We sell parts for large hobby and teaching robots and need a high-torque position servo with its own gearbox for their arm joints.
Schools and clubs fit it themselves with hand tools.

1. Torque at 24 V: 260 kg cm (25.5 N m) for a short jerk from cold. It lifts 6 N m for minutes at a time and holds that as long as power is on.
2. Speed without load: at least 400 degrees per second at 24 V and 200 at 12 V.
3. Travel: ten turns. It knows its position at switch-on without homing, and returns to a commanded angle within 3 degrees. Users set both ends of travel without a computer.
4. Supply: 12 to 24 V DC. Some school supplies can't take current back. It obeys a hobby servo pulse or a 0 to 5 V signal, and stops if either the command or the position signal is lost.
5. Mounting: four M4 screws on a 40 mm square, with the output axis midway along one side.
6. Our hubs fit an 8 mm shaft with a flat 15 mm long that leaves 6 mm of thickness. The shaft stands at least 25 mm above the mounting face and bears 250 N sideways at the middle of the flat.
7. Room: 105 x 70 mm in plan and 130 mm along the shaft, its own leads included. Mass: 650 g at most.
8. Use: indoors and dry, with no greasing by the user. The position sensor can be changed without opening the gearbox.
9. Volume: 4,000 a year, at a middle price.
10. The maker is a small gearbox shop. Assembly is by hand with arbor presses, and any mould or die must open straight, without side slides.

---

**What the joint asks of the drive**

1. **Motor and ratio.** I take a bought brushed 555 motor for 24 V: 9,000 rpm, 0.34 N m at 14 A, so 0.0243 N m per ampere. With the current limited to 13 A and four gear stages at about 76% together, the torque needs a ratio of at least 25.5 / (13 × 0.0243 × 0.76) = 106. The speed allows at most 9,000 × 6 / 400 = 135. I choose 108.4, which gives 26.0 N m and 498 degrees per second.

2. **Spur gears, not a worm.** A worm would hold the arm without power. At about 50% efficiency, though, it needs a ratio of 161 for the torque, and then turns at only 335 degrees per second. Spur gears meet both targets but can be driven backward.

**Folding the train into a flat box**

3. **Side by side, not in line.** In line, the motor (57 mm), the free shaft (25) and a sensor with its shaft (40) take 122 of the 130 mm and leave 8 for the gears. So a flat gearbox is the frame. The shaft and mounting bosses are on top. The motor hangs below, beside the board and the sensor, which are stacked under the output.

4. **Four stages.** They are 14:41, 12:40, 12:39 and 12:41, with modules 0.5, 0.6, 0.8 and 1.0 as the torque grows. Three stages would need about 4.8:1 each and a last wheel 58 mm across; with four it is 42.3. The axes zigzag, and the wheels overlap on three levels in a room 12.4 high. The third gear stands with its wheel down, so its pinion reaches the output wheel above. The output wheel passes the second wheel with 1.0 mm between tips.

5. **Teeth.** At 25.5 N m the last mesh carries 25.5 / 0.0205 = 1,240 N. Over 6 mm of width the flanks see 474 × √(1,240 / (6 × 12) × 1.29) = 2,240 MPa, and 1,090 MPa at 6 N m. That calls for case-hardened 16MnCr5, and peaks must stay rare. Twelve teeth would be undercut, so the pinions are shifted outward and their wheels inward by the same amount, which keeps the centre distances.

6. **Wheels pressed on pinions.** Each small pinion ends right at its larger wheel, where a hob can't run out. So they are cut apart and pressed together on ground spigots. The weakest fits should hold 2.6, 4.6 and 13 N m against 0.9, 2.9 and 8.7 at stall; this is an estimate to be tested. The output wheel carries more, so its press only centres it and two flats drive it.

**Carrying the shaft and the arm**

7. **Shaft.** It is 42CrMo4, induction-hardened. Its weakest section is the flat: 1.19 × 25,500 / 3.985³ = 480 MPa in shear. That is close to the 520 MPa or so at which its core yields, so it suits rare peaks only; the notch at the flat's root and the 250 N must still be added to the sum before release.

8. **Plain bushes.** The tooth force and the 250 N at the hub can add up to about 1.4 kN on the upper bearing. An 8 × 16 ball bearing has a static rating of about half that. An oil-soaked sintered bush with 8.5 mm of bore sees 1,370 / (8 × 8.5) = 20 MPa, at no more than 83 rpm. Flanges inside the box take the end thrust.

9. **Housing.** Lid and base are die-cast A380, split at mid height. At 4,000 a year two dies pay, and both halves draw straight with at least 2 degrees of draft outside and 4 inside. In each half, all gear and bush bores are cut from the joint face in one clamping. Two dowels, one in a slot, locate the halves. The peak torque puts 25,500 / (4 × 28.3) = 225 N of shear on each M4 mounting screw.

**Knowing ten turns at switch-on**

10. **Sensor.** A single-turn encoder would need a turn counter that stays alive without power. A single-turn potentiometer geared 10:1 multiplies its errors by ten. So a ten-turn potentiometer sits under the output, coupled 1:1.

11. **Coupling.** The potentiometer bears next to no side load, so a slotted acetal disc slides on two crossed tenons. It has 1.6 mm of end play for the scatter of the sensor's shaft. The hub is held by a nylon-tipped screw, fitted dry at 0.1 N m. It slips at about 0.2 N m, before the sensor's stops break.

**Electronics and leads**

12. **Board.** It is clamped 8 mm under the gearbox by the four standoffs that also carry the sensor. It holds a four-MOSFET bridge, two limit trimmers, and a jumper for the kind of command. It allows 13 A for half a second, then 3 A. From 28 V on the rail it shorts the motor, so returned energy heats the winding instead of the supply. That suits a 24 V supply, but lets a 12 V one rise to 2.3 times its voltage. The threshold must stand a sixth above the supply's voltage, read before the motor starts; this isn't in the model yet.

13. **Leads.** The motor leads climb the can under a tie, pass over the board and loop round its edge into a terminal. A cut-out against the can opens the black one at 70 °C. Three sensor leads end in a keyed plug. No lead crosses the moving joint.

**Making**

- Lid and base: die-cast, then milled, bored and tapped from two sides.
- Wheels and the three small pinions: turned, hobbed, case-hardened, seats ground; the output wheel is also broached.
- Motor pinion: hobbed from quenched and tempered 42CrMo4.
- Output shaft: turned, milled, induction-hardened, ground.
- Bushes: sintered, fine-bored, ground outside, oiled.
- Coupling hub (6061-T6) and disc (acetal): turned and milled.
- Control board and sensor plate: FR4, from one board house.
- Bought: motor, potentiometer, cut-out, pins, dowels, shims, standoffs, screws, connectors.

**Assembly**

1. Press bushes, dowels and gear pins. A punch that stops on the joint face sets the pins 8.4 mm above it.
2. Press the pinion flush on the motor shaft, with the shaft's rear end on an anvil. Screw the motor in from inside.
3. Press the wheels on. Lay in the lower shims, the third, second and first gear, the output and the upper shims. Grease, and close the lid with six screws.
4. Fit the board and standoffs.
5. Build the sensor on its plate. Set it five turns from a stop with the output at mid position, and screw the plate on.
6. Plug in the sensor, connect and tie the motor leads, and set the limits.

For service, the sensor comes off with one plug and four screws.

**Check against the brief**

- 25.5 N m peak: to be tested. The sum gives 26.0 N m at 24 V, but that margin of 2% rests on the 76%, and the shaft's flat and the last teeth are near their limits.
- 6 N m: lifting takes 3 A, all that the lasting limit allows; holding takes 1.7 A and 5 W in the winding. Lifting has no reserve, so the lasting limit must rise, and the winding's heat, 15 W at 3 A, be worked out anew and tested.
- Speed: met, 498 and about 249 degrees per second against 400 and 200.
- Ten turns: just missed. 3,600 degrees is the sensor's travel from stop to stop, and the working limits must lie a little inside. To the buyer: will slightly less do? Otherwise the sensor needs a reducing gear pair, at some cost in accuracy.
- Position at switch-on and limits without a computer: provided for by the sensor and two trimmers; to be tested with the firmware.
- Return within 3 degrees: to be tested. The converter step is 0.9, coupling play 0.6 either way, tooth play about 0.45. Linearity of 0.2% can still put the absolute angle 7 degrees out; if the buyer counts that, each sensor needs a correction table. With pulses of 1 to 2 ms, 1 µs of jitter is 3.6 degrees, so its filtering must be worked out.
- Supply: missed at 12 V, which the fixed 28 V doesn't protect. The threshold must follow the supply, with 12 × 7 / 6 = 14 V on a 12 V one and 28 V on a 24 V one; then to be tested with the firmware.
- Commands: provided for, save that an analogue signal under 0.1 V reads as lost. To the buyer: is 0.1 to 5 V enough? The rest is to be tested with the firmware.
- Stop on a lost signal: missed under load. The motor is shorted, yet 6 N m still turns the output at 1.7 / 14 × 498 = 60 degrees per second.
- Mounting and shaft: met. The shaft stands 29.5 mm above the mounting face, where 25 are asked.
- 250 N sideways: 20 MPa in the upper bush; wear to be tested.
- Room: met without the brake, cover and end stops named below, 95.5 x 63.4 x 117.2 mm with tie and leads, of 105 x 70 x 130.
- Mass: met by estimate, likewise without these. The budget is 550 g and the pieces add up to about 576 g.
- Indoor use, grease for life: greased at assembly; life to be tested.
- Sensor change: met.
- Straight-opening dies and hand assembly: met.
- Price at 4,000 a year: not costed.

A trade-off I accept: changing the motor means opening the gearbox. Still open: a loose screw can short the uncovered board, which needs a cover, and after an overrun the servo wakes with a wrong angle until its zero is set, so the output needs end stops ahead of the sensor's.

**An arm that falls when the current stops**

Without power, or once the cut-out opens, the arm sags and can hit someone. The cut-out closes again when cool, so the firmware must then await a new command. The motor needs a longer rear shaft with a spring-applied brake that grips then and on a lost signal, of at least 2 × 6 / 108.4 = 0.11 N m so that it also stops a moving arm; whether one fits, with the cover and end stops, into the room and the 74 g still free must be checked.

The model that follows doesn't have this brake, the cover or the end stops yet, and that holds up release. The travel, the analogue range and the absolute angle await the buyer's answer.

design.py (build123d, millimetres) builds the pieces and their assembly, and ends with product, the parts list, where each made piece names the folder of its shop programs. Its other words: bodies: what moves as one, the first standing still; joins: how the copies of a body hold; joints: a tree, each at 0 in the pose drawn; flexible: thin and springy; couples: gears, screws, belts and cables; cables: drawn only; order: each copy with the way it comes from, and how far; show: about six seconds of the product at work; stands: false if it is held, hung or bolted down; mounted: what a wall, door or bench holds; in_place: wound, tied or threaded where it sits; yearly: how many are made in a year; spec: the ratings, loads, sizes and flows of such a product; drives: what moves each axis; tolerances: datums, sizes and fits that matter, by piece. Part 1 of 2:

FILE: design.py
"""Ten-turn high-torque servo: a die-cast spur gearbox with its motor, control board and potentiometer underneath."""
import functools
import math

from build123d import *


UP = (Align.CENTER, Align.CENTER, Align.MIN)
DOWN = (Align.CENTER, Align.CENTER, Align.MAX)


def polar(centre, radius, degrees):
    return centre[0] + radius * math.cos(math.radians(degrees)), centre[1] + radius * math.sin(math.radians(degrees))


def bearing_to(a, b):
    return math.degrees(math.atan2(b[1] - a[1], b[0] - a[0]))


# Housing. x and y run from the output axis, z from the underside of the base.
CASE_L, CASE_W, CASE_H = 95, 60, 16
SQUARE_END = 24.5
ARCH_RISE = 7
CORNER_R = 3.5
SEAM = CASE_H / 2
SIDE_WALL = 2.2
FLOOR = 1.8
CEILING = CASE_H - FLOOR
OUTER_DRAFT, INNER_DRAFT = 2, 4
CAST_FILLET = 0.8
PAD = 0.2  # machined seats stand proud of the floor
LOW_SEAT = FLOOR + PAD
LEAD_IN = 0.3
CASE_SCREW_Y = 26
CASE_SCREWS = [(x, side * CASE_SCREW_Y) for side, middle in ((-1, -11), (1, -6.5)) for x in (-60.5, middle, 20)]  # the middle pair is staggered
CASE_SCREW_D, CASE_SCREW_L, CASE_SCREW_HOLE = 2.5, 10, 2.9
CASE_THREAD_L = 5.6
SCREW_BOSS_R = 4
RECESS_D, RECESS_DEPTH = 5.7, 2.3
DOWELS = [(-20, 25.5), (-49, -25.5)]
DOWEL_D, DOWEL_L, DOWEL_BOSS_R = 3, 8, 3.4
DOWEL_SEAT_L, DOWEL_HOLE_L = 4.6, 4.2  # holes in base and lid; the dowels are pressed down to the floor
DOWEL_SLOT = 0.6  # the lid's first dowel hole is this much longer toward the second
DOWEL_LINE = bearing_to(*DOWELS)
TAP_ROOM, REAM_SHORT = 1.2, 0.5  # drilled depth beyond an M4 tap and a reamer
PIN_PRESS, DOWEL_SLIP, PIN_SLIP = -0.02, 0.03, 0.08  # under size in the base, over size in the lid, which only the dowels locate

# Outside of the lid
MOUNT_PITCH = 40  # four M4 holes on a square
MOUNTS = [(x, y) for x in (-MOUNT_PITCH, 0) for y in (-MOUNT_PITCH / 2, MOUNT_PITCH / 2)]
MOUNT_BOSS_D, BOSS_H = 10, 6.5
MOUNT_D, MOUNT_THREAD_L, MOUNT_SINK = 4, 5.5, 4.8
BOSS_TOP = CASE_H + BOSS_H
COLLAR_D = 19
PANEL_FROM, PANEL_TO, PANEL_W, PANEL_H, PANEL_R = -62.5, 0.5, 39.5, 1.5, 3.5
RIB_W, RIB_H = 1.6, 0.3

# Underside of the base
POST_PITCH = (25, 35)
POSTS = [(sx * POST_PITCH[0] / 2, sy * POST_PITCH[1] / 2) for sx in (-1, 1) for sy in (-1, 1)]
POST_D, POST_H, POST_THREAD_L = 8, 8, 5.6
POST_SCREW_D = 4
PIN_BOSS_D, PIN_BOSS_FLOOR = 8, 1.2

# Output bushes and shaft
SHAFT_D, SHAFT_PLAY = 8, 0.03
BUSH_D, BUSH_PRESS = 15, 0.025  # 0.006 to 0.025 tight: the cast collars bear it at two thirds of their yield stress or less
BUSH_L, BUSH_FLANGE_D, BUSH_FLANGE_T = 8, 17.5, 1.3
BUSH_SEAT_D = 18.5
LID_BUSH_SEAT = BOSS_TOP - BUSH_L
SHAFT_TIP = 52
SHAFT_TAIL, TAIL_TENON_L = -17, 5
FLAT_L, FLAT_THICK, FLAT_ROOT_R = 15, 6, 0.5
FLAT_ANGLE = -35
SHAFT_COLLAR_D = 15
SHAFT_CHAMFER = 0.5

# Motor: 555 can with a flux ring
MOTOR_AT = (-52, 0)
MOTOR_D, MOTOR_L = 35.8, 57
MOTOR_BOSS_D, MOTOR_BOSS_H, MOTOR_PILOT = 13, 4.5, 13.05
MOTOR_SHAFT_D, MOTOR_SHAFT_L = 3.175, 13.5
REAR_BOSS_H, REAR_SHAFT_L = 3, 3.5  # behind the can
MOTOR_SCREW_PITCH, MOTOR_SCREW_ANGLE, MOTOR_SCREW_HOLE = 25, 30, 3.4
MOTOR_SCREWS = [polar(MOTOR_AT, side * MOTOR_SCREW_PITCH / 2, MOTOR_SCREW_ANGLE) for side in (-1, 1)]
MOTOR_PAD_D = 6.4
MOTOR_TAB_X, MOTOR_TAB_L = 11.8, 6.5
RING_D, RING_FROM, RING_TO = 37.8, 6, 39.5  # from the motor's face
RIM_NOTCHES = ((-45, 2.3, 0.9), (-17, 2.8, 2.2))  # angle, width and depth; each has its like opposite
VENT_D, VENT_ANGLE, VENT_Z = 2.6, -17, 6.3  # from the can's back
MOTOR_RPM, MOTOR_STALL_NM, MOTOR_STALL_A = 9000, 0.34, 14
PROTECTOR_W, PROTECTOR_T, PROTECTOR_L, PROTECTOR_LEAD_X = 7, 3.5, 15, 1.7  # on the far side of the can

# Gear train, stage 1 at the motor to stage 4 at the output
MODULE = {1: 0.5, 2: 0.6, 3: 0.8, 4: 1.0}
PINION_TEETH = {1: 14, 2: 12, 3: 12, 4: 12}
WHEEL_TEETH = {1: 41, 2: 40, 3: 39, 4: 41}
SHIFT = {1: 0.25, 2: 0.35, 3: 0.35, 4: 0.35}  # the pinion's; its wheel has the same, negative
PRESSURE_ANGLE, BACKLASH = 20, 0.05
CENTRES = {s: MODULE[s] * (PINION_TEETH[s] + WHEEL_TEETH[s]) / 2 for s in MODULE}
RATIO = math.prod(WHEEL_TEETH[s] / PINION_TEETH[s] for s in MODULE)  # 108.4
# Gear n carries the wheel of stage n and the pinion of stage n + 1; gear 0 is the motor, gear 4 the output.
AXLE = {0: MOTOR_AT, 4: (0, 0)}
AXLE[3] = polar(AXLE[4], CENTRES[4], 195)
AXLE[2] = polar(AXLE[3], CENTRES[3], 109)
SPAN = math.dist(AXLE[0], AXLE[2])
AXLE[1] = polar(AXLE[0], CENTRES[1], bearing_to(AXLE[0], AXLE[2]) + math.degrees(math.acos((CENTRES[1] ** 2 + SPAN ** 2 - CENTRES[2] ** 2) / (2 * CENTRES[1] * SPAN))))
SHIM_T, END_PLAY = 0.3, 0.3
WHEEL_W = {1: 2.6, 2: 3, 3: 4, 4: 6}
PINION_W = {0: 5, 1: 4, 2: 4.6, 3: 6.6}
WHEEL_Z = {1: 10.7, 2: 6.9, 3: 2.3, 4: 6.9}  # undersides
GEAR_LOW = {1: WHEEL_Z[1] - PINION_W[1], 2: WHEEL_Z[2] - PINION_W[2], 3: WHEEL_Z[3]}
GEAR_HIGH = {n: GEAR_LOW[n] + PINION_W[n] + WHEEL_W[n] for n in GEAR_LOW}
BASE_SEAT = {n: GEAR_LOW[n] - SHIM_T for n in GEAR_LOW}
LID_SEAT = {n: GEAR_HIGH[n] + SHIM_T + END_PLAY for n in GEAR_LOW}
SEAT_D = {1: 6.4, 2: 7.6, 3: 8}
# Each wheel is pressed on a ground spigot, down to a shoulder. At their least interference the three small wheels
# hold 2.6, 4.6 and 13 N m, against 0.9, 2.9 and 8.7 N m at stall
SPIGOT_D = {1: 6, 2: 8, 3: 10, 4: 13}
SPIGOT_PRESS = {1: 0.032, 2: 0.036, 3: 0.044, 4: 0.044}  # at least twice the bands of an h6 spigot in an H6 bore
# The output wheel's press only centres it. Two flats take the torque; their leads clock it before the press begins
OUTPUT_SEAT_L, SEAT_RELIEF = 2.8, 0.1
DRIVE_D, DRIVE_FLATS, DRIVE_L, DRIVE_LEAD = 12.6, 10, 3, 0.5
DRIVE_PLAY, FLAT_PLAY = 0.2, 0.1
PIN_D, PIN_L = {1: 3, 2: 4, 3: 4}, {1: 14, 2: 20, 3: 20}
PIN_TOP, PIN_HOLE_TOP = 16.4, 16.7
PIN_FOOT = {n: PIN_TOP - PIN_L[n] for n in PIN_L}  # the pins are pressed to their height, by a punch that stops on the joint face
PIN_ROOM = 1  # under each pin, for the scatter of its length and the air in the blind hole
PIN_FLOOR = {n: PIN_FOOT[n] - PIN_ROOM for n in PIN_L}
PIN_TAPER = {3: 0.5, 4: 0.63}  # ISO 8734: the length of the 15 degree ends
GEAR_PLAY = 0.05  # bore over the bought pin
MOTOR_PINION_BORE = 3.15
MOTOR_PINION_Z = MOTOR_SHAFT_L - PINION_W[0]  # pressed flush with the shaft's end, while the other end stands on an anvil
DRIVE_TOP = WHEEL_Z[4] + OUTPUT_SEAT_L + DRIVE_L
SHAFT_COLLAR_Z = LOW_SEAT + BUSH_FLANGE_T + SHIM_T

# Control board, with its parts facing down
LAMINATE = 1.6
BOARD_FROM, BOARD_TO, BOARD_W, BOARD_R = -32.5, 23.5, 58, 10
BOARD_SHAFT_HOLE, BOARD_SCREW_HOLE = 10, 4.3
TERMINAL_PITCH, HEADER_PITCH, SOCKET_PITCH = 5.08, 2.54, 2.5
MOTOR_TERMINAL_AT = (-26, -25)
SUPPLY_TERMINAL_AT = (-1.5, 25)
MODE_HEADER_AT = (-15, -23.7)
TRIMMERS_AT = [(-3.5, -24), (4.5, -24)]
COMMAND_HEADER_AT = (10.3, 25.3)
SOCKET_AT = (0, 16)
TERMINAL_PINS = [(x * TERMINAL_PITCH, 0) for x in (-0.5, 0.5)]
MODE_PINS = [(x * HEADER_PITCH, 0) for x in (-0.5, 0.5)]
COMMAND_PINS = [(x * SOCKET_PITCH, 0) for x in (-1.5, -0.5, 0.5, 1.5)]
SOCKET_PINS = [(x * SOCKET_PITCH, 0) for x in (-1, 0, 1)]
TRIMMER_PINS = [(-HEADER_PITCH, -HEADER_PITCH / 2), (0, HEADER_PITCH / 2), (HEADER_PITCH, -HEADER_PITCH / 2)]
TERMINAL_HOLE, HEADER_HOLE, TRIMMER_HOLE = 1.3, 1.0, 0.8
TERMINAL_H, TERMINAL_ENTRY, PLUG_H = 10, 3.6, 9.8

# Sensor stack
STANDOFF_L, STANDOFF_AF, STANDOFF_STUD = 35, 6, 6
PLATE_L, PLATE_W, PLATE_R = 35, 58, 2.5
PLATE_SIDE_NOTCH, PLATE_END_NOTCH = (16, 10), (21, 5)  # width, depth
PLATE_POT_HOLE = 10.4  # takes the potentiometer's 10.32 pilot
POT_D, POT_L = 22.2, 19
POT_PILOT_D, POT_THREAD_D, POT_THREAD_PITCH, POT_BUSH_L = 10.32, 9.525, 0.794, 8  # 3/8-32 UNEF
POT_SHAFT_D, POT_SHAFT_UNDER, POT_SHAFT_L = 6.35, 0.02, 20.6
POT_LUGS, POT_LUG_REACH = (4, 12.5, 16), 15.5  # behind the mounting face: the two ends of the winding, then the wiper
POT_PEG_AT, POT_PEG_D, POT_PEG_H, PLATE_PEG_HOLE = (0, 9.5), 1.6, 1.2, 1.7  # keeps the potentiometer from turning
POT_WASHER_BORE, POT_WASHER_D, POT_WASHER_T = 10.5, 14, 0.6  # it clears the pilot, so the nut clamps the plate
POT_NUT_T, POT_NUT_AF = 2.4, 12.7

# Oldham coupling: a tenon on the output shaft, a slotted disc, and a hub on the potentiometer
COUPLING_D = 16
HUB_L, HUB_GRIP, HUB_TENON_L = 8, 7, 4.4  # the floor of its blind bore rests on the shaft's end; the disc's end play takes the scatter of that shaft's length
DISC_L, SLOT_W, UPPER_SLOT, LOWER_SLOT = 11, 3, 5, 4.5
TENON_PLAY = 0.05  # the disc slides freely, since the potentiometer bears next to no side load
TENON_T = SLOT_W - TENON_PLAY
SET_SCREW_D, SET_SCREW_L, SET_SCREW_Z = 3, 4, HUB_GRIP / 2
SET_TIP_D, SET_TIP_OUT, SET_TIP_IN = 1.5, 0.75, 0.8  # the screw's nylon tip

# Leads, tie and label
LEAD_D, SENSOR_LEAD_D = 2.2, 1.2
LEAD_ANGLES = (-98, -91)  # red and black, round the can
TIE_W, TIE_T, TIE_Z, TIE_HEAD_ANGLE = 3.6, 1.1, 23, -100
LABEL_T, LABEL_H, LABEL_FROM, LABEL_ARC = 0.1, 30, -87, 110

# Heights in the product
PLATE_Z = POT_L
STANDOFF_Z = PLATE_Z + LAMINATE
BOARD_Z = STANDOFF_Z + STANDOFF_L
CASE_Z = BOARD_Z + LAMINATE + POST_H
HUB_Z = PLATE_Z + POT_SHAFT_L - HUB_GRIP
PROTECTOR_Z = CASE_Z - RING_TO - PROTECTOR_L - 0.2


def case_outline():
    """The housing's outline at the seam."""
    apex = SQUARE_END - CASE_L
    with BuildSketch() as outline:
        with BuildLine():
            sides = Polyline((apex + ARCH_RISE, -CASE_W / 2), (SQUARE_END, -CASE_W / 2), (SQUARE_END, CASE_W / 2), (apex + ARCH_RISE, CASE_W / 2))
            ThreePointArc(sides @ 1, (apex, 0), sides @ 0)
        make_face()
        fillet(outline.vertices(), CORNER_R)
    return outline.sketch


def room_outline():
    """The gear room at the seam, between the screw and dowel bosses."""
    inside = offset(case_outline(), -SIDE_WALL)
    with BuildSketch() as room:
        add(inside)
        for spots, radius in ((CASE_SCREWS, SCREW_BOSS_R), (DOWELS, DOWEL_BOSS_R)):
            with Locations(*spots):
                Circle(radius, mode=Mode.SUBTRACT)
        largest = room.faces().sort_by(SortBy.AREA)[-1]
        add(largest, mode=Mode.REPLACE)
        fillet([v for v in room.vertices() if is_corner(largest, v)], 1.6)
    return room.sketch


def is_corner(face, vertex):
    ways = [e.tangent_at(0 if (e @ 0 - Vector(vertex)).length < 1e-4 else 1) for e in face.edges() if min((e @ t - Vector(vertex)).length for t in (0, 1)) < 1e-4]
    return ways[0].cross(ways[1]).length > 0.02


def half_shell(way, stock):
    """An open half of the housing: way is 1 for the lid and -1 for the base. stock is left on the joint face."""
    face = Plane.XY.offset(SEAM - way * stock)
    outline, room = face * case_outline(), face * room_outline()
    with BuildPart() as hollow:
        extrude(room, SEAM - FLOOR + stock, dir=(0, 0, way), taper=INNER_DRAFT)
        fillet(hollow.faces().sort_by(Axis.Z)[-1 if way > 0 else 0].edges(), CAST_FILLET)
    with BuildPart() as shell:
        extrude(outline, SEAM + stock, dir=(0, 0, way), taper=OUTER_DRAFT)
        fillet(shell.faces().sort_by(Axis.Z)[-1 if way > 0 else 0].edges(), 0.3)
        add(hollow.part, mode=Mode.SUBTRACT)
    return shell.part


def boss(at, d, root, tip, draft=OUTER_DRAFT, blend=0.0):
    """A drafted boss, d across at its tip, with a blend at its root."""
    way, rise = math.copysign(1, tip - root), abs(tip - root)
    foot = d / 2 + rise * math.tan(math.radians(draft))
    with BuildPart() as solid:
        with BuildSketch(Plane((*at, 0), (1, 0, 0), (0, -1, 0))) as section:
            with BuildLine():
                Polyline((0, root - way * 0.2), (foot + 1.2 * blend, root - way * 0.2), *([(foot + 1.2 * blend, root)] if blend else []), (foot, root), (d / 2, tip), (0, tip), close=True)
            make_face()
            if blend:
                fillet(section.vertices().sort_by_distance((foot, root, 0))[0], blend)
        revolve(axis=Axis((*at, 0), (0, 0, 1)))
    return solid.part


def hole(at, d, mouth, end, lead=LEAD_IN):
    """The room of a hole along z, with a lead-in at its mouth."""
    way = math.copysign(1, end - mouth)
    with BuildPart() as solid:
        with BuildSketch(Plane((*at, 0), (1, 0, 0), (0, -1, 0))):
            with BuildLine():
                Polyline((0, mouth), (d / 2 + lead, mouth), *([(d / 2, mouth + way * lead)] if lead else []), (d / 2, end), (0, end), close=True)
            make_face()
        revolve(axis=Axis((*at, 0), (0, 0, 1)))
    return solid.part


def seat_boss(at, d, root, seat, stock):
    """A boss inside the housing whose end is faced to the height seat."""
    tall = abs(seat - root) > 2 * CAST_FILLET
    return boss(at, d, root, seat + math.copysign(stock, seat - root), INNER_DRAFT if tall else 20, CAST_FILLET * tall)


@functools.cache
def lid_casting(stock=0.0):
    """The lid without its holes; stock stands on the faces that are milled."""
    shell = half_shell(1, stock)
    bosses = [boss(at, MOUNT_BOSS_D - 0.4, CASE_H, BOSS_TOP, blend=0.5) for at in MOUNTS] + [boss(AXLE[4], COLLAR_D - 0.4, CASE_H, BOSS_TOP, blend=0.5)]  # blends at their roots
    seats = [seat_boss(AXLE[n], SEAT_D[n], CEILING, LID_SEAT[n], stock) for n in LID_SEAT]
    recesses = [boss(at, RECESS_D - 0.3, CASE_H, CASE_H - RECESS_DEPTH, 3) for at in CASE_SCREWS]
    with BuildPart() as lid:
        add(shell)
        with BuildSketch(Plane.XY.offset(CASE_H)) as panel:
            with Locations(((PANEL_FROM + PANEL_TO) / 2, 0)):
                Rectangle(PANEL_TO - PANEL_FROM, PANEL_W)
            fillet(panel.vertices().group_by(Axis.X)[0], PANEL_R)
        extrude(amount=PANEL_H, taper=5)
        with BuildSketch(Plane.XY.offset(CASE_H + PANEL_H)):
            with Locations((-MOUNT_PITCH, 0)):
                Rectangle(RIB_W, MOUNT_PITCH - 4)
        extrude(amount=RIB_H, taper=10)
        add(bosses + seats)
        fillet(lid.edges().filter_by(GeomType.CIRCLE).sort_by_distance((-COLLAR_D / 2, 0, CASE_H + PANEL_H))[0], 0.5)
        add(recesses, mode=Mode.SUBTRACT)
    return lid.part


def dowel_slot():
    width = DOWEL_D + DOWEL_SLIP
    with BuildPart() as room:
        for more, depth, taper in ((0, DOWEL_HOLE_L, 0), (2 * LEAD_IN, LEAD_IN, 45)):
            with BuildSketch(Plane((*DOWELS[0], SEAM))):
                SlotCenterToCenter(DOWEL_SLOT, width + more, DOWEL_LINE)
            extrude(amount=depth, taper=taper)
    return room.part


def make_lid():
    casting = lid_casting()
    holes = [hole(AXLE[4], BUSH_SEAT_D, CEILING, LID_BUSH_SEAT, 0), hole(AXLE[4], BUSH_D, LID_BUSH_SEAT, BOSS_TOP)]
    holes += [hole(AXLE[n], PIN_D[n] + PIN_SLIP, LID_SEAT[n], PIN_HOLE_TOP) for n in PIN_D]
    holes += [dowel_slot(), hole(DOWELS[1], DOWEL_D + DOWEL_SLIP, SEAM, SEAM + DOWEL_HOLE_L)]
    holes += [hole(at, CASE_SCREW_HOLE, SEAM, CASE_H, 0) for at in CASE_SCREWS]
    holes += [hole(at, MOUNT_D, BOSS_TOP, BOSS_TOP - MOUNT_THREAD_L, (MOUNT_SINK - MOUNT_D) / 2) for at in MOUNTS]
    holes += [hole(at, MOUNT_D - 0.7, BOSS_TOP, BOSS_TOP - MOUNT_THREAD_L - TAP_ROOM, 0) for at in MOUNTS]
    with BuildPart() as lid:
        add(casting)
        add(holes, mode=Mode.SUBTRACT)
    return lid.part


@functools.cache
def base_casting(stock=0.0):
    """The base without its holes."""
    shell = half_shell(-1, stock)
    inside = [seat_boss(AXLE[n], SEAT_D[n], FLOOR, BASE_SEAT[n], stock) for n in BASE_SEAT]
    inside += [seat_boss(AXLE[4], BUSH_SEAT_D, FLOOR, LOW_SEAT, stock)] + [seat_boss(at, MOTOR_PAD_D, FLOOR, LOW_SEAT, stock) for at in MOTOR_SCREWS]
    outside = [boss(at, POST_D, 0, -POST_H - stock, blend=CAST_FILLET) for at in POSTS]
    outside += [boss(AXLE[n], PIN_BOSS_D, 0, PIN_FLOOR[n] - PIN_BOSS_FLOOR, 3, CAST_FILLET) for n in (2, 3)]
    outside += [boss(AXLE[4], COLLAR_D, 0, LOW_SEAT - BUSH_L, blend=CAST_FILLET)]
    with BuildPart() as base:
        add(shell)
        add(inside + outside)
    return base.part


def make_base():
    casting = base_casting()
    holes = [hole(AXLE[4], BUSH_D, LOW_SEAT, -POST_H), hole(MOTOR_AT, MOTOR_PILOT, 0, FLOOR + 0.1)]
    holes += [hole(AXLE[n], PIN_D[n] + PIN_PRESS, BASE_SEAT[n], PIN_FLOOR[n]) for n in PIN_D]
    holes += [hole(at, DOWEL_D + PIN_PRESS, SEAM, SEAM - DOWEL_SEAT_L) for at in DOWELS]
    holes += [hole(at, MOTOR_SCREW_HOLE, LOW_SEAT, 0, 0) for at in MOTOR_SCREWS]
    holes += [hole(at, CASE_SCREW_D, SEAM, SEAM - CASE_THREAD_L, 0.2) for at in CASE_SCREWS]
    holes += [hole(at, CASE_SCREW_D - 0.45, SEAM, SEAM - CASE_THREAD_L - 0.8, 0) for at in CASE_SCREWS]
    holes += [hole(at, POST_SCREW_D, -POST_H, POST_THREAD_L - POST_H, 0.3) for at in POSTS]
    holes += [hole(at, POST_SCREW_D - 0.7, -POST_H, POST_THREAD_L + TAP_ROOM - POST_H, 0) for at in POSTS]
    with BuildPart() as base:
        add(casting)
        add(holes, mode=Mode.SUBTRACT)
    return base.part


def bush_section(stock=0.0):
    """Radius and height round the bush, flange down; stock is left in the bore, on the body and on the thrust face. Its chamfers end in a land for the punch"""
    bore, body, top = SHAFT_D / 2, (BUSH_D + BUSH_PRESS) / 2, BUSH_FLANGE_T + BUSH_L
    return [(bore - stock, 0.4), (bore + 0.2, 0.4), (bore + 0.6 + stock, -stock), (BUSH_FLANGE_D / 2, -stock), (BUSH_FLANGE_D / 2, BUSH_FLANGE_T), (body + stock, BUSH_FLANGE_T),
            (body + stock, top - 0.3), (body - 0.2, top - 0.3), (body - 0.5, top), (bore + 0.6, top), (bore + 0.2, top - 0.4), (bore - stock, top - 0.4)]


def make_output_bush():
    with BuildPart() as bush:
        with BuildSketch(Plane.XZ):
            Polygon(*bush_section(), align=None)
        revolve(axis=Axis.Z)
    return bush.part


def tip_d(module, teeth, shift):
    return module * (teeth + 2 + 2 * shift)


def gear_outline(module, teeth, shift):
    """Involute teeth with rounded roots; a tooth points along +x."""
    alpha, pitch = math.radians(PRESSURE_ANGLE), module * teeth / 2
    base, tip, root = pitch * math.cos(alpha), tip_d(module, teeth, shift) / 2, pitch + module * (shift - 1.25)
    start = max(base * 1.001, root + 0.35 * module)
    involute = lambda angle: math.tan(angle) - angle
    thick = module * (math.pi / 2 + 2 * shift * math.tan(alpha)) - BACKLASH
    half = lambda r: math.degrees(thick / (2 * pitch) + involute(alpha) - involute(math.acos(base / r)))
    radii = [start + (tip - start) * t for t in (0, 0.15, 0.4, 0.7, 1)]
    step = 360 / teeth
    with BuildSketch() as outline:
        with BuildLine():
            for k in range(teeth):
                rising, falling = ([polar((0, 0), r, k * step + side * half(r)) for r in radii] for side in (-1, 1))
                Spline(*rising)
                ThreePointArc(rising[-1], polar((0, 0), tip, k * step), falling[-1])
                Spline(*falling)
                ThreePointArc(falling[0], polar((0, 0), root, (k + 0.5) * step), polar((0, 0), start, (k + 1) * step - half(start)))
        make_face()
    return outline.sketch


def wheel(n):
    """A spur wheel with a plain bore, alike on both sides"""
    teeth = gear_outline(MODULE[n], WHEEL_TEETH[n], -SHIFT[n])
    mouths = [hole((0, 0), SPIGOT_D[n], 0, WHEEL_W[n]), hole((0, 0), SPIGOT_D[n], WHEEL_W[n], 0)]
    with BuildPart() as gear:
        extrude(teeth, WHEEL_W[n], dir=(0, 0, 1))
        add(mouths, mode=Mode.SUBTRACT)
    return gear.part


def pinion(n):
    """A bored pinion with the spigot for its wheel on top; its own two ends run on the shims"""
    teeth = gear_outline(MODULE[n + 1], PINION_TEETH[n + 1], SHIFT[n + 1])
    length, bore = PINION_W[n] + WHEEL_W[n], PIN_D[n] + GEAR_PLAY
    mouths = [hole((0, 0), bore, 0, length), hole((0, 0), bore, length, 0)]
    with BuildPart() as gear:
        extrude(teeth, PINION_W[n], dir=(0, 0, 1))
        with Locations((0, 0, PINION_W[n])):
            Cylinder((SPIGOT_D[n] + SPIGOT_PRESS[n]) / 2, WHEEL_W[n], align=UP)
        chamfer(gear.edges().group_by(Axis.Z)[-1], LEAD_IN)
        add(mouths, mode=Mode.SUBTRACT)
    return gear.part


def make_first_wheel():
    return wheel(1)


def make_second_wheel():
    return wheel(2)


def make_third_wheel():
    return wheel(3)


def make_output_wheel():
    """A round seat underneath, and a two-flat hole above it"""
    teeth = gear_outline(MODULE[4], WHEEL_TEETH[4], -SHIFT[4])
    seat = hole((0, 0), SPIGOT_D[4], 0, OUTPUT_SEAT_L + SEAT_RELIEF)
    with BuildPart() as gear:
        extrude(teeth, WHEEL_W[4], dir=(0, 0, 1))
        with BuildSketch():
            Circle(DRIVE_D / 2)
            Rectangle(DRIVE_D, DRIVE_FLATS, mode=Mode.INTERSECT)
        extrude(amount=WHEEL_W[4], mode=Mode.SUBTRACT)
        add(seat, mode=Mode.SUBTRACT)
    return gear.part


def make_first_pinion():
    return pinion(1)


def make_second_pinion():
    return pinion(2)


def make_third_pinion():
    return pinion(3)


def make_motor_pinion():
    """Pressed on the motor's knurled shaft"""
    teeth = gear_outline(MODULE[1], PINION_TEETH[1], SHIFT[1])
    mouths = [hole((0, 0), MOTOR_PINION_BORE, 0, PINION_W[0]), hole((0, 0), MOTOR_PINION_BORE, PINION_W[0], 0)]
    with BuildPart() as gear:
        extrude(teeth, PINION_W[0], dir=(0, 0, 1))
        add(mouths, mode=Mode.SUBTRACT)
    return gear.part


def wheel_seat_section(stock=0.0):
    """Radius and height along the output wheel's seat, from its shoulder; stock is left for grinding."""
    seat, drive, step = (SPIGOT_D[4] + SPIGOT_PRESS[4]) / 2 + stock, (DRIVE_D - DRIVE_PLAY) / 2, WHEEL_Z[4] + OUTPUT_SEAT_L
    return [(seat, WHEEL_Z[4]), (seat, step - LEAD_IN - stock), (drive, step), (drive, DRIVE_TOP - DRIVE_LEAD), (drive - DRIVE_LEAD, DRIVE_TOP)]


def make_output_shaft():
    journal, flat = (SHAFT_D - SHAFT_PLAY) / 2, (DRIVE_FLATS - FLAT_PLAY) / 2
    beside_tenon = tenon_waste(SHAFT_D, SHAFT_TAIL + TAIL_TENON_L, SHAFT_TAIL)
    with BuildPart() as shaft:
        with BuildSketch(Plane.XZ):
            Polygon((0, SHAFT_TAIL), (journal - SHAFT_CHAMFER, SHAFT_TAIL), (journal, SHAFT_TAIL + SHAFT_CHAMFER), (journal, SHAFT_COLLAR_Z),
                    (SHAFT_COLLAR_D / 2, SHAFT_COLLAR_Z), (SHAFT_COLLAR_D / 2, WHEEL_Z[4]), *wheel_seat_section(), (journal, DRIVE_TOP),
                    (journal, SHAFT_TIP - SHAFT_CHAMFER), (journal - SHAFT_CHAMFER, SHAFT_TIP), (0, SHAFT_TIP), align=None)
        revolve(axis=Axis.Z)
        with BuildSketch(Plane.YZ):
            Polygon((flat, DRIVE_TOP - DRIVE_L), (DRIVE_D, DRIVE_TOP - DRIVE_L), (DRIVE_D, DRIVE_TOP), (flat - DRIVE_LEAD, DRIVE_TOP), (flat, DRIVE_TOP - DRIVE_LEAD), align=None)
            mirror(about=Plane.YZ)
        extrude(amount=DRIVE_D, both=True, mode=Mode.SUBTRACT)  # the driving flats
        with Locations((FLAT_THICK - SHAFT_D / 2, 0, SHAFT_TIP)):
            Box(SHAFT_D, SHAFT_D, FLAT_L, align=(Align.MIN, Align.CENTER, Align.MAX), mode=Mode.SUBTRACT)
        fillet(shaft.edges().filter_by(Axis.Y).sort_by_distance((FLAT_THICK - SHAFT_D / 2, 0, SHAFT_TIP - FLAT_L))[0], FLAT_ROOT_R)
        add(beside_tenon, mode=Mode.SUBTRACT)
    return shaft.part


def tenon_waste(d, foot, end):
    """What is milled off a round end, d across, to leave a tenon along x."""
    with BuildPart() as waste:
        with Locations((0, 0, (foot + end) / 2)):
            with GridLocations(1, TENON_T + d, 1, 2):
                Box(2 * d, d, abs(end - foot))
    return waste.part


def make_coupling_hub():
    """It sits on the potentiometer's shaft, with its tenon up"""
    length = HUB_L + HUB_TENON_L
    cuts = [hole((0, 0), POT_SHAFT_D, 0, HUB_GRIP), tenon_waste(COUPLING_D, HUB_L, length)]
    with BuildPart() as hub:
        Cylinder(COUPLING_D / 2, length, align=UP)
        chamfer(hub.edges().filter_by(GeomType.CIRCLE), 0.5)
        add(cuts, mode=Mode.SUBTRACT)
        with BuildSketch(Plane.XZ):
            with Locations((0, SET_SCREW_Z)):
                Circle(SET_SCREW_D / 2)
        extrude(amount=COUPLING_D, mode=Mode.SUBTRACT)
    return hub.part


def make_coupling_disc():
    """Its two crossed slots slide on the tenons, so that only torque reaches the potentiometer"""
    half = SLOT_W / 2
    with BuildPart() as disc:
        Cylinder(COUPLING_D / 2, DISC_L, align=UP)
        for plane, face, way, depth in ((Plane.YZ, DISC_L, -1, UPPER_SLOT), (Plane.XZ, 0, 1, LOWER_SLOT)):
            side = [(half + LEAD_IN, face), (half, face + way * LEAD_IN), (half, face + way * depth)]
            with BuildSketch(plane):
                Polygon(*side, *[(-u, v) for u, v in reversed(side)], align=None)
            extrude(amount=COUPLING_D, both=True, mode=Mode.SUBTRACT)
    return disc.part


def board_outline():
    with BuildSketch() as outline:
        with Locations(((BOARD_FROM + BOARD_TO) / 2, 0)):
            Rectangle(BOARD_TO - BOARD_FROM, BOARD_W)
        fillet(outline.vertices().group_by(Axis.X)[-1], BOARD_R)
        Circle(BOARD_SHAFT_HOLE / 2, mode=Mode.SUBTRACT)
    return outline.sketch


def make_control_board():
    """The bare board, parts side up: its y is the product's -y."""
    outline = board_outline()
    leaded = [(MOTOR_TERMINAL_AT, TERMINAL_PINS, TERMINAL_HOLE), (SUPPLY_TERMINAL_AT, TERMINAL_PINS, TERMINAL_HOLE), (MODE_HEADER_AT, MODE_PINS, HEADER_HOLE),
              (COMMAND_HEADER_AT, COMMAND_PINS, HEADER_HOLE), (SOCKET_AT, SOCKET_PINS, HEADER_HOLE), *[(at, TRIMMER_PINS, TRIMMER_HOLE) for at in TRIMMERS_AT]]
    with BuildPart() as board:
        extrude(outline, LAMINATE, dir=(0, 0, 1))
        with Locations(*POSTS):
            Hole(BOARD_SCREW_HOLE / 2)
        for (x, y), pins, d in leaded:
            with Locations(*[(x + u, v - y) for u, v in pins]):
                Hole(d / 2)
    return board.part


def plate_outline():
    with BuildSketch() as outline:
        Rectangle(PLATE_L, PLATE_W)
        with GridLocations(1, PLATE_W, 1, 2):
            Rectangle(PLATE_SIDE_NOTCH[0], 2 * PLATE_SIDE_NOTCH[1], mode=Mode.SUBTRACT)
        with GridLocations(PLATE_L, 1, 2, 1):
            Rectangle(2 * PLATE_END_NOTCH[1], PLATE_END_NOTCH[0], mode=Mode.SUBTRACT)
        fillet(outline.vertices(), PLATE_R)
        Circle(PLATE_POT_HOLE / 2, mode=Mode.SUBTRACT)
    return outline.sketch


def make_sensor_plate():
    outline = plate_outline()
    with BuildPart() as plate:
        extrude(outline, LAMINATE, dir=(0, 0, 1))
        with Locations(*POSTS):
            Hole(BOARD_SCREW_HOLE / 2)
        with Locations(POT_PEG_AT):
            Hole(PLATE_PEG_HOLE / 2)
    return plate.part


# Bought parts


def make_motor():
    """The face on z = 0, the can below it."""
    with BuildPart() as motor:
        Cylinder(MOTOR_D / 2, MOTOR_L, align=DOWN)
        fillet(motor.faces().sort_by(Axis.Z)[-1].edges(), 0.9)
        with Locations((0, 0, -RING_FROM)):
            Cylinder(RING_D / 2, RING_TO - RING_FROM, align=DOWN)  # flux ring
        with Locations((0, 0, -MOTOR_L)):
            Cylinder(MOTOR_D / 2 - 1, 1, align=UP, mode=Mode.SUBTRACT)  # the end cap lies inside the can's rim
            for angle, width, depth in RIM_NOTCHES:  # staking and cap notches
                with PolarLocations(MOTOR_D / 2, 2, start_angle=angle):
                    Box(2.4, width, depth, align=UP, mode=Mode.SUBTRACT)
        with Locations((0, 0, 1 - MOTOR_L)):
            Cylinder(MOTOR_BOSS_D / 2, REAR_BOSS_H + 1, align=DOWN)  # rear bearing
            with GridLocations(2 * MOTOR_TAB_X, 1, 2, 1):
                Box(0.5, 3.6, MOTOR_TAB_L + 1, align=DOWN)  # terminals
        with Locations((0, 0, VENT_Z - MOTOR_L)):
            with PolarLocations(MOTOR_D / 2, 2, start_angle=VENT_ANGLE):
                Cylinder(VENT_D / 2, 3, rotation=(0, 90, 0), mode=Mode.SUBTRACT)  # vents at the brushes
        Cylinder(MOTOR_BOSS_D / 2, MOTOR_BOSS_H, align=UP)
        chamfer(motor.faces().sort_by(Axis.Z)[-1].edges(), 0.5)
        Hole(MOTOR_SHAFT_D / 2 + 0.02)
        with PolarLocations(MOTOR_SCREW_PITCH / 2, 2, start_angle=MOTOR_SCREW_ANGLE):
            Cylinder(1.5, 4, align=DOWN, mode=Mode.SUBTRACT)
    return motor.part


def make_motor_shaft():
    """Without its knurl; the armature's mass is the motor's"""
    with BuildPart() as shaft:
        with Locations((0, 0, MOTOR_SHAFT_L)):
            Cylinder(MOTOR_SHAFT_D / 2, MOTOR_SHAFT_L + MOTOR_L + REAR_SHAFT_L, align=DOWN)
        chamfer(shaft.edges().group_by(Axis.Z)[-1], 0.2)
    return shaft.part


def make_motor_label():
    with BuildPart() as label:
        with BuildSketch(Plane.XZ):
            with Locations((RING_D / 2, 0)):
                Rectangle(LABEL_T, LABEL_H, align=Align.MIN)
        revolve(axis=Axis.Z, revolution_arc=LABEL_ARC)
    return label.part


def make_motor_protector():
    """A bimetal switch in a flat case. It lies against y = 0, with its leads at z = 0"""
    with BuildPart() as protector:
        Box(PROTECTOR_W, PROTECTOR_T, PROTECTOR_L, align=(Align.CENTER, Align.MIN, Align.MIN))
        fillet(protector.edges().filter_by(Axis.Z), 0.5)
    return protector.part


def make_cable_tie():
    """Drawn round the can, both leads and the protector, with its tail cut off."""
    can, lead = MOTOR_D / 2, LEAD_D / 2 + 0.1
    over = can + 2 * lead
    lean = math.degrees(math.acos(can / over))
    first, last = LEAD_ANGLES[0] - 3, LEAD_ANGLES[1] + 3
    x, y = PROTECTOR_W / 2, can + PROTECTOR_T
    leaves = bearing_to((0, 0), (x, y)) - math.degrees(math.acos(can / math.hypot(x, y)))
    with BuildSketch() as bundle:
        with BuildLine():
            ThreePointArc(polar((0, 0), can, last + lean), (can, 0), polar((0, 0), can, leaves))
            Polyline(polar((0, 0), can, leaves), (x, y), (-x, y), polar((0, 0), can, 180 - leaves))
            ThreePointArc(polar((0, 0), can, 180 - leaves), (-can, 0), polar((0, 0), can, first - lean))
            Line(polar((0, 0), can, first - lean), polar((0, 0), over, first))
            ThreePointArc(polar((0, 0), over, first), (0, -over), polar((0, 0), over, last))
            Line(polar((0, 0), over, last), polar((0, 0), can, last + lean))
        make_face()
    strap = offset(bundle.sketch, TIE_T) - bundle.sketch
    with BuildPart() as tie:
        with PolarLocations(can + 4.3, 1, start_angle=TIE_HEAD_ANGLE):
            Box(3.8, 4.6, 6)
            fillet(tie.edges(), 0.6)
            with Locations((1.9, 0, 0)):
                Box(1, 1.6, TIE_W + 0.4, mode=Mode.SUBTRACT)  # the slot of the tail
        extrude(strap, TIE_W / 2, both=True)
    return tie.part


def make_potentiometer():
    """The mounting face on z = 0, the lugs toward +y."""
    with BuildPart() as pot:
        Cylinder(POT_D / 2, POT_L, align=DOWN)
        fillet(pot.edges().filter_by(GeomType.CIRCLE), 0.6)
        for z in (-6, -14):  # seams of the moulded case
            with BuildSketch(Plane.XY.offset(z)):
                Circle(POT_D / 2 + 1)
                Circle(POT_D / 2 - 0.2, mode=Mode.SUBTRACT)
            extrude(amount=0.3, mode=Mode.SUBTRACT)
        with Locations((0, 0, -10)):
            with PolarLocations(POT_D / 2, 8, start_angle=-21):
                Box(1.2, 1.2, 5.5, mode=Mode.SUBTRACT)  # moulding pockets
        with Locations((0, POT_D / 2, -POT_L / 2)):
            Box(6, 3, POT_L - 2)  # terminal rib
        with Locations(*[(0, POT_LUG_REACH, -z) for z in POT_LUGS]):
            Box(2.6, 4, 0.4, align=(Align.CENTER, Align.MAX, Align.CENTER))
        with Locations(POT_PEG_AT):
            Cylinder(POT_PEG_D / 2, POT_PEG_H, align=UP)
        Cylinder(POT_PILOT_D / 2, 1.5, align=UP)
        Cylinder(POT_THREAD_D / 2, POT_BUSH_L, align=UP)
        Cylinder(POT_SHAFT_D / 2 + 0.02, POT_BUSH_L, align=UP, mode=Mode.SUBTRACT)
    return pot.part


def make_potentiometer_shaft():
    with BuildPart() as shaft:
        with Locations((0, 0, POT_SHAFT_L)):
            Cylinder((POT_SHAFT_D - POT_SHAFT_UNDER) / 2, POT_SHAFT_L - 0.1, align=DOWN)
            chamfer(shaft.edges().group_by(Axis.Z)[-1], 0.4)
            Box(POT_SHAFT_D, 0.8, 1, align=DOWN, mode=Mode.SUBTRACT)
    return shaft.part


def make_toothed_washer():
    with BuildPart() as washer:
        with BuildSketch():
            Circle(POT_WASHER_D / 2)
            Circle(POT_WASHER_BORE / 2, mode=Mode.SUBTRACT)
            with PolarLocations(POT_WASHER_BORE / 2, 10):
                Rectangle(1.8, 1.2, mode=Mode.SUBTRACT)
        extrude(amount=POT_WASHER_T)
    return washer.part


def make_panel_nut():
    with BuildPart() as nut:
        Cylinder(0.58 * POT_NUT_AF, POT_NUT_T, align=UP)
        chamfer(nut.edges().group_by(Axis.Z)[-1], 0.7)
        with BuildSketch():
            RegularPolygon(POT_NUT_AF / 2, 6, major_radius=False)
            Circle(POT_THREAD_D / 2, mode=Mode.SUBTRACT)
        extrude(amount=POT_NUT_T, mode=Mode.INTERSECT)
    return nut.part


def make_standoff():
    """The hexagon stands on z = 0, the stud points down."""
    with BuildPart() as standoff:
        Cylinder(0.59 * STANDOFF_AF, STANDOFF_L, align=UP)
        chamfer(standoff.edges().filter_by(GeomType.CIRCLE), 0.4)
        with BuildSketch():
            RegularPolygon(STANDOFF_AF / 2, 6, major_radius=False)
        extrude(amount=STANDOFF_L, mode=Mode.INTERSECT)
        with Locations((0, 0, STANDOFF_L)):
            Hole(POST_SCREW_D / 2, 6)
        Cylinder(POST_SCREW_D / 2, STANDOFF_STUD, align=DOWN)
        chamfer(standoff.edges().group_by(Axis.Z)[0], 0.3)
    return standoff.part


def pan_screw(d, length, head_d, head_h):
    with BuildPart() as screw:
        with BuildSketch(Plane.XZ):
            with BuildLine():
                side = Polyline((0, head_h), (0, -length), (0.38 * d, -length), (d / 2, 0.12 * d - length), (d / 2, 0), (head_d / 2, 0), (head_d / 2, 0.42 * head_h))
                crown = RadiusArc(side @ 1, (0.29 * head_d, head_h), -0.4 * head_d)
                Line(crown @ 1, side @ 0)
            make_face()
        revolve(axis=Axis.Z)
        with BuildSketch(Plane.XY.offset(head_h)):
            Rectangle(1.15 * d, 0.28 * d)
            Rectangle(0.28 * d, 1.15 * d)
        extrude(amount=-0.65 * head_h, mode=Mode.SUBTRACT)  # cross recess
    return screw.part


def make_case_screw():
    return pan_screw(CASE_SCREW_D, CASE_SCREW_L, 5, 2.1)


def make_motor_screw():
    return pan_screw(3, 5, 5.6, 2.4)


def make_plate_screw():
    return pan_screw(POST_SCREW_D, 6, 8, 3.1)


def make_set_screw():
    """The end of its tip is z = 0."""
    with BuildPart() as screw:
        with Locations((0, 0, SET_TIP_OUT)):
            Cylinder(SET_SCREW_D / 2, SET_SCREW_L - SET_TIP_OUT, align=UP)
            chamfer(screw.edges().filter_by(GeomType.CIRCLE), 0.3)
            Cylinder(SET_TIP_D / 2, SET_TIP_IN, align=UP, mode=Mode.SUBTRACT)
        with BuildSketch(Plane.XY.offset(SET_SCREW_L)):
            RegularPolygon(0.75, 6, major_radius=False)
        extrude(amount=-1.2, mode=Mode.SUBTRACT)
    return screw.part


def make_set_screw_tip():
    with BuildPart() as tip:
        Cylinder(SET_TIP_D / 2, SET_TIP_OUT + SET_TIP_IN, align=UP)
        chamfer(tip.edges().sort_by(Axis.Z)[0], 0.12)
    return tip.part


def dowel_pin(d, length):
    taper = PIN_TAPER[d]
    end = d / 2 - taper * math.tan(math.radians(15))
    with BuildPart() as pin:
        with BuildSketch(Plane.XZ):
            Polygon((0, 0), (end, 0), (d / 2, taper), (d / 2, length - taper), (end, length), (0, length), align=None)
        revolve(axis=Axis.Z)
    return pin.part


def make_dowel():
    return dowel_pin(DOWEL_D, DOWEL_L)


def make_small_gear_pin():
    return dowel_pin(PIN_D[1], PIN_L[1])


def make_gear_pin():
    return dowel_pin(PIN_D[2], PIN_L[2])


def shim_ring(d, outer):
    with BuildPart() as ring:
        Cylinder(outer / 2, SHIM_T, align=UP)
        Hole(d / 2 + 0.03)
    return ring.part


def make_small_shim():
    return shim_ring(PIN_D[1], 6)


def make_gear_shim():
    return shim_ring(PIN_D[2], 8)


def make_output_shim():
    return shim_ring(SHAFT_D, 14)


def make_terminal_housing():
    """It stands on z = 0; the wires enter from -y."""
    with BuildPart() as housing:
        with BuildSketch(Plane.YZ):
            Polygon((-4, 0), (-4, 6.4), (-2.6, TERMINAL_H), (3.2, TERMINAL_H), (3.6, 6.4), (3.6, 0), align=None)
        extrude(amount=TERMINAL_PITCH, both=True)
        with Locations(*TERMINAL_PINS):
            with Locations((0, -4, 1.2)):
                Box(3.8, 6.4, 5.2, align=(Align.CENTER, Align.MIN, Align.MIN), mode=Mode.SUBTRACT)
            with Locations((0, 0, 6)):
                Cylinder(1.9, TERMINAL_H, align=UP, mode=Mode.SUBTRACT)
            Cylinder(0.55, 4, mode=Mode.SUBTRACT)
    return housing.part


def make_terminal_clamps():
    with BuildPart() as clamps:
        with Locations(*TERMINAL_PINS):
            with Locations((0, 0, 1.2)):
                Box(3.8, 4.8, 5.2, align=UP)
            with Locations((0, 0, TERMINAL_ENTRY)):
                Box(2.4, 6, 3.2, mode=Mode.SUBTRACT)
            with Locations((0, 0, 6.4)):
                Cylinder(1.8, 2.4, align=UP)  # screw head
            with Locations((0, 0, 8.8)):
                Box(4, 0.6, 1.6, mode=Mode.SUBTRACT)
            with Locations((0, 0, 1.5)):
                Cylinder(0.5, 5.3, align=DOWN)  # solder pin
    return clamps.part


def make_mode_header():
    with BuildPart() as header:
        Box(len(MODE_PINS) * HEADER_PITCH, HEADER_PITCH, HEADER_PITCH, align=UP)
        with Locations(*[(x, y, -3) for x, y in MODE_PINS]):
            Box(0.64, 0.64, 11.5, align=UP)
    return header.part


def make_jumper():
    with BuildPart() as jumper:
        Box(5, 2.4, 6.2, align=UP)
        with Locations(*MODE_PINS):
            Box(0.6, 0.6, 6.2, align=UP, mode=Mode.SUBTRACT)
    return jumper.part


def make_trimmer():
    with BuildPart() as trimmer:
        Box(7, 6.6, 4.8, align=UP)
        Box(4.6, 6.6, 0.4, align=UP, mode=Mode.SUBTRACT)  # it stands on two feet
        with GridLocations(3.6, 6.6, 2, 2):
            Box(0.8, 0.8, 4.8, align=UP, mode=Mode.SUBTRACT)  # notches in the case
        with Locations((0, 0, 4.8)):
            Cylinder(1.6, 0.3, align=DOWN, mode=Mode.SUBTRACT)
            Box(2.8, 0.6, 1.2, align=DOWN, mode=Mode.SUBTRACT)
        with Locations(*[(x, y, 1) for x, y in TRIMMER_PINS]):
            Cylinder(0.25, 4, align=DOWN)
    return trimmer.part


def keyed_socket(pins):
    """A JST XH socket."""
    span = SOCKET_PITCH * (len(pins) - 1)
    with BuildPart() as socket:
        Box(span + 4.9, 5.8, 7, align=UP)
        with Locations((0, 0, 2)):
            Box(span + 3.3, 4.2, 5, align=UP, mode=Mode.SUBTRACT)
            with Locations((0, 2.5, 1)):
                Box(span - 2, 1, 4, align=UP, mode=Mode.SUBTRACT)  # keyway
        with Locations(*[(x, y, -3.4) for x, y in pins]):
            Box(0.64, 0.64, 9.4, align=UP)
    return socket.part


def make_sensor_socket():
    return keyed_socket(SOCKET_PINS)


def make_command_header():
    return keyed_socket(COMMAND_PINS)


def make_sensor_plug():
    with BuildPart() as plug:
        with Locations((0, 0, 2)):
            Box(8.2, 4.1, PLUG_H - 2, align=UP)
            with Locations((0, 2.3, 1.2)):
                Box(2.8, 1, PLUG_H - 3.2, align=UP)  # key
            with Locations(*SOCKET_PINS):
                Box(0.6, 0.6, 4.2, align=UP, mode=Mode.SUBTRACT)
    return plug.part


def gear_angles():
    """How each gear stands so that its teeth lie in the gaps of the next."""
    angle = {4: FLAT_ANGLE}
    for s in (4, 3, 2, 1):
        line = bearing_to(AXLE[s], AXLE[s - 1])
        angle[s - 1] = (line + 180 + (180 - (angle[s] - line) * WHEEL_TEETH[s]) / PINION_TEETH[s]) % (360 / PINION_TEETH[s])
    return angle


GEAR_ANGLE = gear_angles()


def in_case(at, z, angle=0, flip=False):
    return Pos(*at, CASE_Z + z) * Rot(0, 0, angle) * Rot(180 * flip, 0, 0)


def on_board(at, angle=0, lift=0):
    return Pos(*at, BOARD_Z - lift) * Rot(0, 0, angle) * Rot(180, 0, 0)


def cable(d, finish, way):
    return {"d": d, "finish": finish, "through": [["frame", list(at), list(along)] for at, along in way]}


def motor_tab(sign):
    return MOTOR_AT[0] + sign * MOTOR_TAB_X, MOTOR_AT[1] + sign * 1.8, CASE_Z - MOTOR_L - 5.5


def from_protector(sign):
    """The way out of the protector's lower end, and round the can's rim."""
    x, y, under = MOTOR_AT[0] + sign * PROTECTOR_LEAD_X, MOTOR_AT[1] + (MOTOR_D + PROTECTOR_T) / 2, motor_tab(sign)[2]
    return [((x, y, PROTECTOR_Z), (0, 0, -1)), ((x + sign, y - 7.5, under), (0.3 * (sign > 0), -1, 0))]


def motor_lead(side, finish):
    """Up the can, over the board, and round its edge into the terminal block. side 0 is the red lead, from a motor terminal; the black one comes from the protector."""
    angle, sign = LEAD_ANGLES[side], 2 * side - 1
    back, low = CASE_Z - MOTOR_L, motor_tab(sign)[2]
    under, on_can, on_ring = (polar(MOTOR_AT, r, angle + turn) for r, turn in ((12.5, 8 * (side - 1)), (MOTOR_D / 2 + LEAD_D / 2 + 0.1, 0), (RING_D / 2 + LEAD_D / 2 + 0.2, 0)))
    x, edge = MOTOR_TERMINAL_AT[0] + sign * TERMINAL_PITCH / 2, -BOARD_W / 2
    high, entry, lane = BOARD_Z + LAMINATE + 4, BOARD_Z - TERMINAL_ENTRY, on_ring[1] + 2.6 * side
    over = MOTOR_TERMINAL_AT[0] + sign * (LEAD_D / 2 + 0.15)  # side by side where they cross the edge
    start = from_protector(-1) if side else [(motor_tab(-1), (1, -0.6, 0))]
    return cable(LEAD_D, finish, [
        *start, ((*under, low), (0.3 * (1 - side), -1, 0)), ((*on_can, back + 1.2), (0, 0, 1)), ((*on_can, TIE_Z - 2), (0, 0, 1)),
        ((*on_ring, TIE_Z + 6), (0, 0, 1)), ((*on_ring, high - 10), (0, 0, 1)), ((on_ring[0] + 9, lane, high + 2.4 * (1 - side)), (1, 0, 0)),
        ((over - 6, lane, high + side), (1, 0, 0)), ((over, edge + 1.5, high), (0, -1, 0)), (((x + over) / 2, edge - 3.3, (high + entry) / 2), (0, 0, -1)),
        ((x, edge + 0.5, entry), (0, 1, 0)), ((x, MOTOR_TERMINAL_AT[1], entry), (0, 1, 0))])


def sensor_lead(depth, x, finish):
    z, y = PLATE_Z - depth, POT_LUG_REACH + 6.5
    way = [((0, POT_LUG_REACH, z), (x / 8, 1, 0)), ((x, y, z + 7), (0, 0, 1)), ((x, y, STANDOFF_Z + 7), (0, 0, 1)), ((x, SOCKET_AT[1], BOARD_Z - PLUG_H), (0, 0, 1))]
    return cable(SENSOR_LEAD_D, finish, way)

if __name__ == "__main__":
    bush, gear_pin, dowel, small_shim, gear_shim = make_output_bush(), make_gear_pin(), make_dowel(), make_small_shim(), make_gear_shim()
    case_screw, motor_screw, plate_screw, standoff = make_case_screw(), make_motor_screw(), make_plate_screw(), make_standoff()
    terminal_housing, terminal_clamps, trimmer = make_terminal_housing(), make_terminal_clamps(), make_trimmer()
    terminals = [on_board(MOTOR_TERMINAL_AT, 180), on_board(SUPPLY_TERMINAL_AT)]
    on_pot_shaft = Rot(0, 0, FLAT_ANGLE) * Pos((POT_SHAFT_D - POT_SHAFT_UNDER) / 2, 0, HUB_Z + SET_SCREW_Z) * Rot(0, 90, 0)
    assembly = Compound(children=[
        in_case(AXLE[4], 0) * make_base(),  # Base-1
        in_case(AXLE[4], 0) * make_lid(),  # Lid-1
        in_case(AXLE[4], LOW_SEAT + BUSH_FLANGE_T, flip=True) * bush,  # Output bush-1
        in_case(AXLE[4], LID_BUSH_SEAT - BUSH_FLANGE_T) * bush,  # Output bush-2
        *[in_case(at, SEAM - DOWEL_SEAT_L) * dowel for at in DOWELS],  # Dowel
        *[in_case(at, CASE_H - RECESS_DEPTH, 20) * case_screw for at in CASE_SCREWS],  # Case screw
        in_case(AXLE[1], PIN_FOOT[1]) * make_small_gear_pin(),  # Small gear pin-1
        *[in_case(AXLE[n], PIN_FOOT[n]) * gear_pin for n in (2, 3)],  # Gear pin
        *[in_case(AXLE[1], z) * small_shim for z in (BASE_SEAT[1], LID_SEAT[1] - SHIM_T)],  # Small shim
        *[in_case(AXLE[n], z) * gear_shim for n in (2, 3) for z in (BASE_SEAT[n], LID_SEAT[n] - SHIM_T)],  # Gear shim
        in_case(AXLE[4], SHAFT_COLLAR_Z - SHIM_T) * make_output_shim(),  # Output shim-1
        in_case(MOTOR_AT, 0) * make_motor(),  # Motor-1
        in_case(MOTOR_AT, 0) * make_motor_shaft(),  # Motor shaft-1
        *[in_case(at, LOW_SEAT) * motor_screw for at in MOTOR_SCREWS],  # Motor screw with thread lock
        in_case(MOTOR_AT, MOTOR_PINION_Z, GEAR_ANGLE[0]) * make_motor_pinion(),  # Motor pinion-1
        in_case(AXLE[1], GEAR_LOW[1], GEAR_ANGLE[1]) * make_first_pinion(),  # First pinion-1
        in_case(AXLE[1], WHEEL_Z[1], GEAR_ANGLE[1]) * make_first_wheel(),  # First wheel-1
        in_case(AXLE[2], GEAR_LOW[2], GEAR_ANGLE[2]) * make_second_pinion(),  # Second pinion-1
        in_case(AXLE[2], WHEEL_Z[2], GEAR_ANGLE[2]) * make_second_wheel(),  # Second wheel-1
        in_case(AXLE[3], GEAR_HIGH[3], GEAR_ANGLE[3], flip=True) * make_third_pinion(),  # Third pinion-1
        in_case(AXLE[3], WHEEL_Z[3] + WHEEL_W[3], GEAR_ANGLE[3], flip=True) * make_third_wheel(),  # Third wheel-1
        in_case(AXLE[4], 0, FLAT_ANGLE) * make_output_shaft(),  # Output shaft-1
        in_case(AXLE[4], WHEEL_Z[4], FLAT_ANGLE) * make_output_wheel(),  # Output wheel-1
        on_board(AXLE[4], lift=-LAMINATE) * make_control_board(),  # Control board-1
        *[place * terminal_housing for place in terminals],  # Terminal block
        *[place * terminal_clamps for place in terminals],  # Terminal clamps
        *[on_board(at) * trimmer for at in TRIMMERS_AT],  # Limit trimmer
        on_board(MODE_HEADER_AT) * make_mode_header(),  # Mode header-1
        on_board(MODE_HEADER_AT, lift=HEADER_PITCH) * make_jumper(),  # Mode jumper-1
        on_board(COMMAND_HEADER_AT) * make_command_header(),  # Command header-1
        on_board(SOCKET_AT) * make_sensor_socket(),  # Sensor socket-1
        on_board(SOCKET_AT) * make_sensor_plug(),  # Sensor plug-1
        *[on_board(at, 8) * standoff for at in POSTS],  # Standoff
        Pos(0, 0, PLATE_Z) * make_sensor_plate(),  # Sensor plate-1
        *[Pos(*at, PLATE_Z) * Rot(180, 0, 0) * plate_screw for at in POSTS],  # Plate screw
        Pos(0, 0, PLATE_Z) * make_potentiometer(),  # Potentiometer-1
        Pos(0, 0, PLATE_Z) * make_potentiometer_shaft(),  # Potentiometer shaft-1
        Pos(0, 0, STANDOFF_Z) * make_toothed_washer(),  # Toothed washer-1
        Pos(0, 0, STANDOFF_Z + POT_WASHER_T) * make_panel_nut(),  # Panel nut-1
        Pos(0, 0, HUB_Z) * Rot(0, 0, FLAT_ANGLE + 90) * make_coupling_hub(),  # Coupling hub-1
        Pos(0, 0, HUB_Z + HUB_L) * Rot(0, 0, FLAT_ANGLE) * make_coupling_disc(),  # Coupling disc-1
        on_pot_shaft * make_set_screw(),  # Set screw-1
        on_pot_shaft * make_set_screw_tip(),  # Set screw tip-1
        Pos(MOTOR_AT[0], MOTOR_AT[1] + MOTOR_D / 2, PROTECTOR_Z) * make_motor_protector(),  # Motor protector-1
        Pos(*MOTOR_AT, TIE_Z) * make_cable_tie(),  # Cable tie-1
        in_case(MOTOR_AT, -RING_TO, LABEL_FROM) * make_motor_label(),  # Motor label-1
    ])

MOTOR = f"brushed DC motor 555, 24 V, {MOTOR_RPM} rpm, stall {MOTOR_STALL_NM} N m at {MOTOR_STALL_A} A, knurled shaft, flux ring, suppression capacitors"
POTENTIOMETER = "ten-turn wirewound potentiometer 10k, 2 W, 0.2% linear, 3/8-32 bush, anti-rotation peg, 6.35 shaft"
SET_SCREW = "set screw with nylon tip M3 x 4, socket 1.5"
TERMINAL = "terminal block, 2 poles, pcb 5.08 mm, 2.5 mm2, 300 V, 16 A"
GEAR_STEEL = "case-hardening steel 16MnCr5"
GEAR_NAMES = {1: "First", 2: "Second", 3: "Third"}
ABOVE, BELOW = [0, 0, 1], [0, 0, -1]
SIDEWAYS = [*polar((0, 0), 1, FLAT_ANGLE), 0]
TRAVEL = 3600
GENERAL = "ISO 2768-mK"


def thread(male, d, pitch, start, end):
    return {"male": male, "d": d, "pitch": pitch, "from": list(start), "to": list(end)}


def copies(name, count):
    return [f"{name}-{k + 1}" for k in range(count)]


def put(names, way=None, travel=25):
    return {"put": names, "from": way, "travel": travel} if way else {"put": names}


def length_at(radius, z, axis=(0, 0)):
    """A face whose height sets an end play."""
    return {"at": [axis[0] + radius, axis[1], z], "place": 0.03}


def flanks(width, z, facing=(0, 1)):
    """The two faces of a tenon or slot of the coupling."""
    return [{"at": [facing[0] * side * width / 2, facing[1] * side * width / 2, z], "place": 0.012} for side in (-1, 1)]
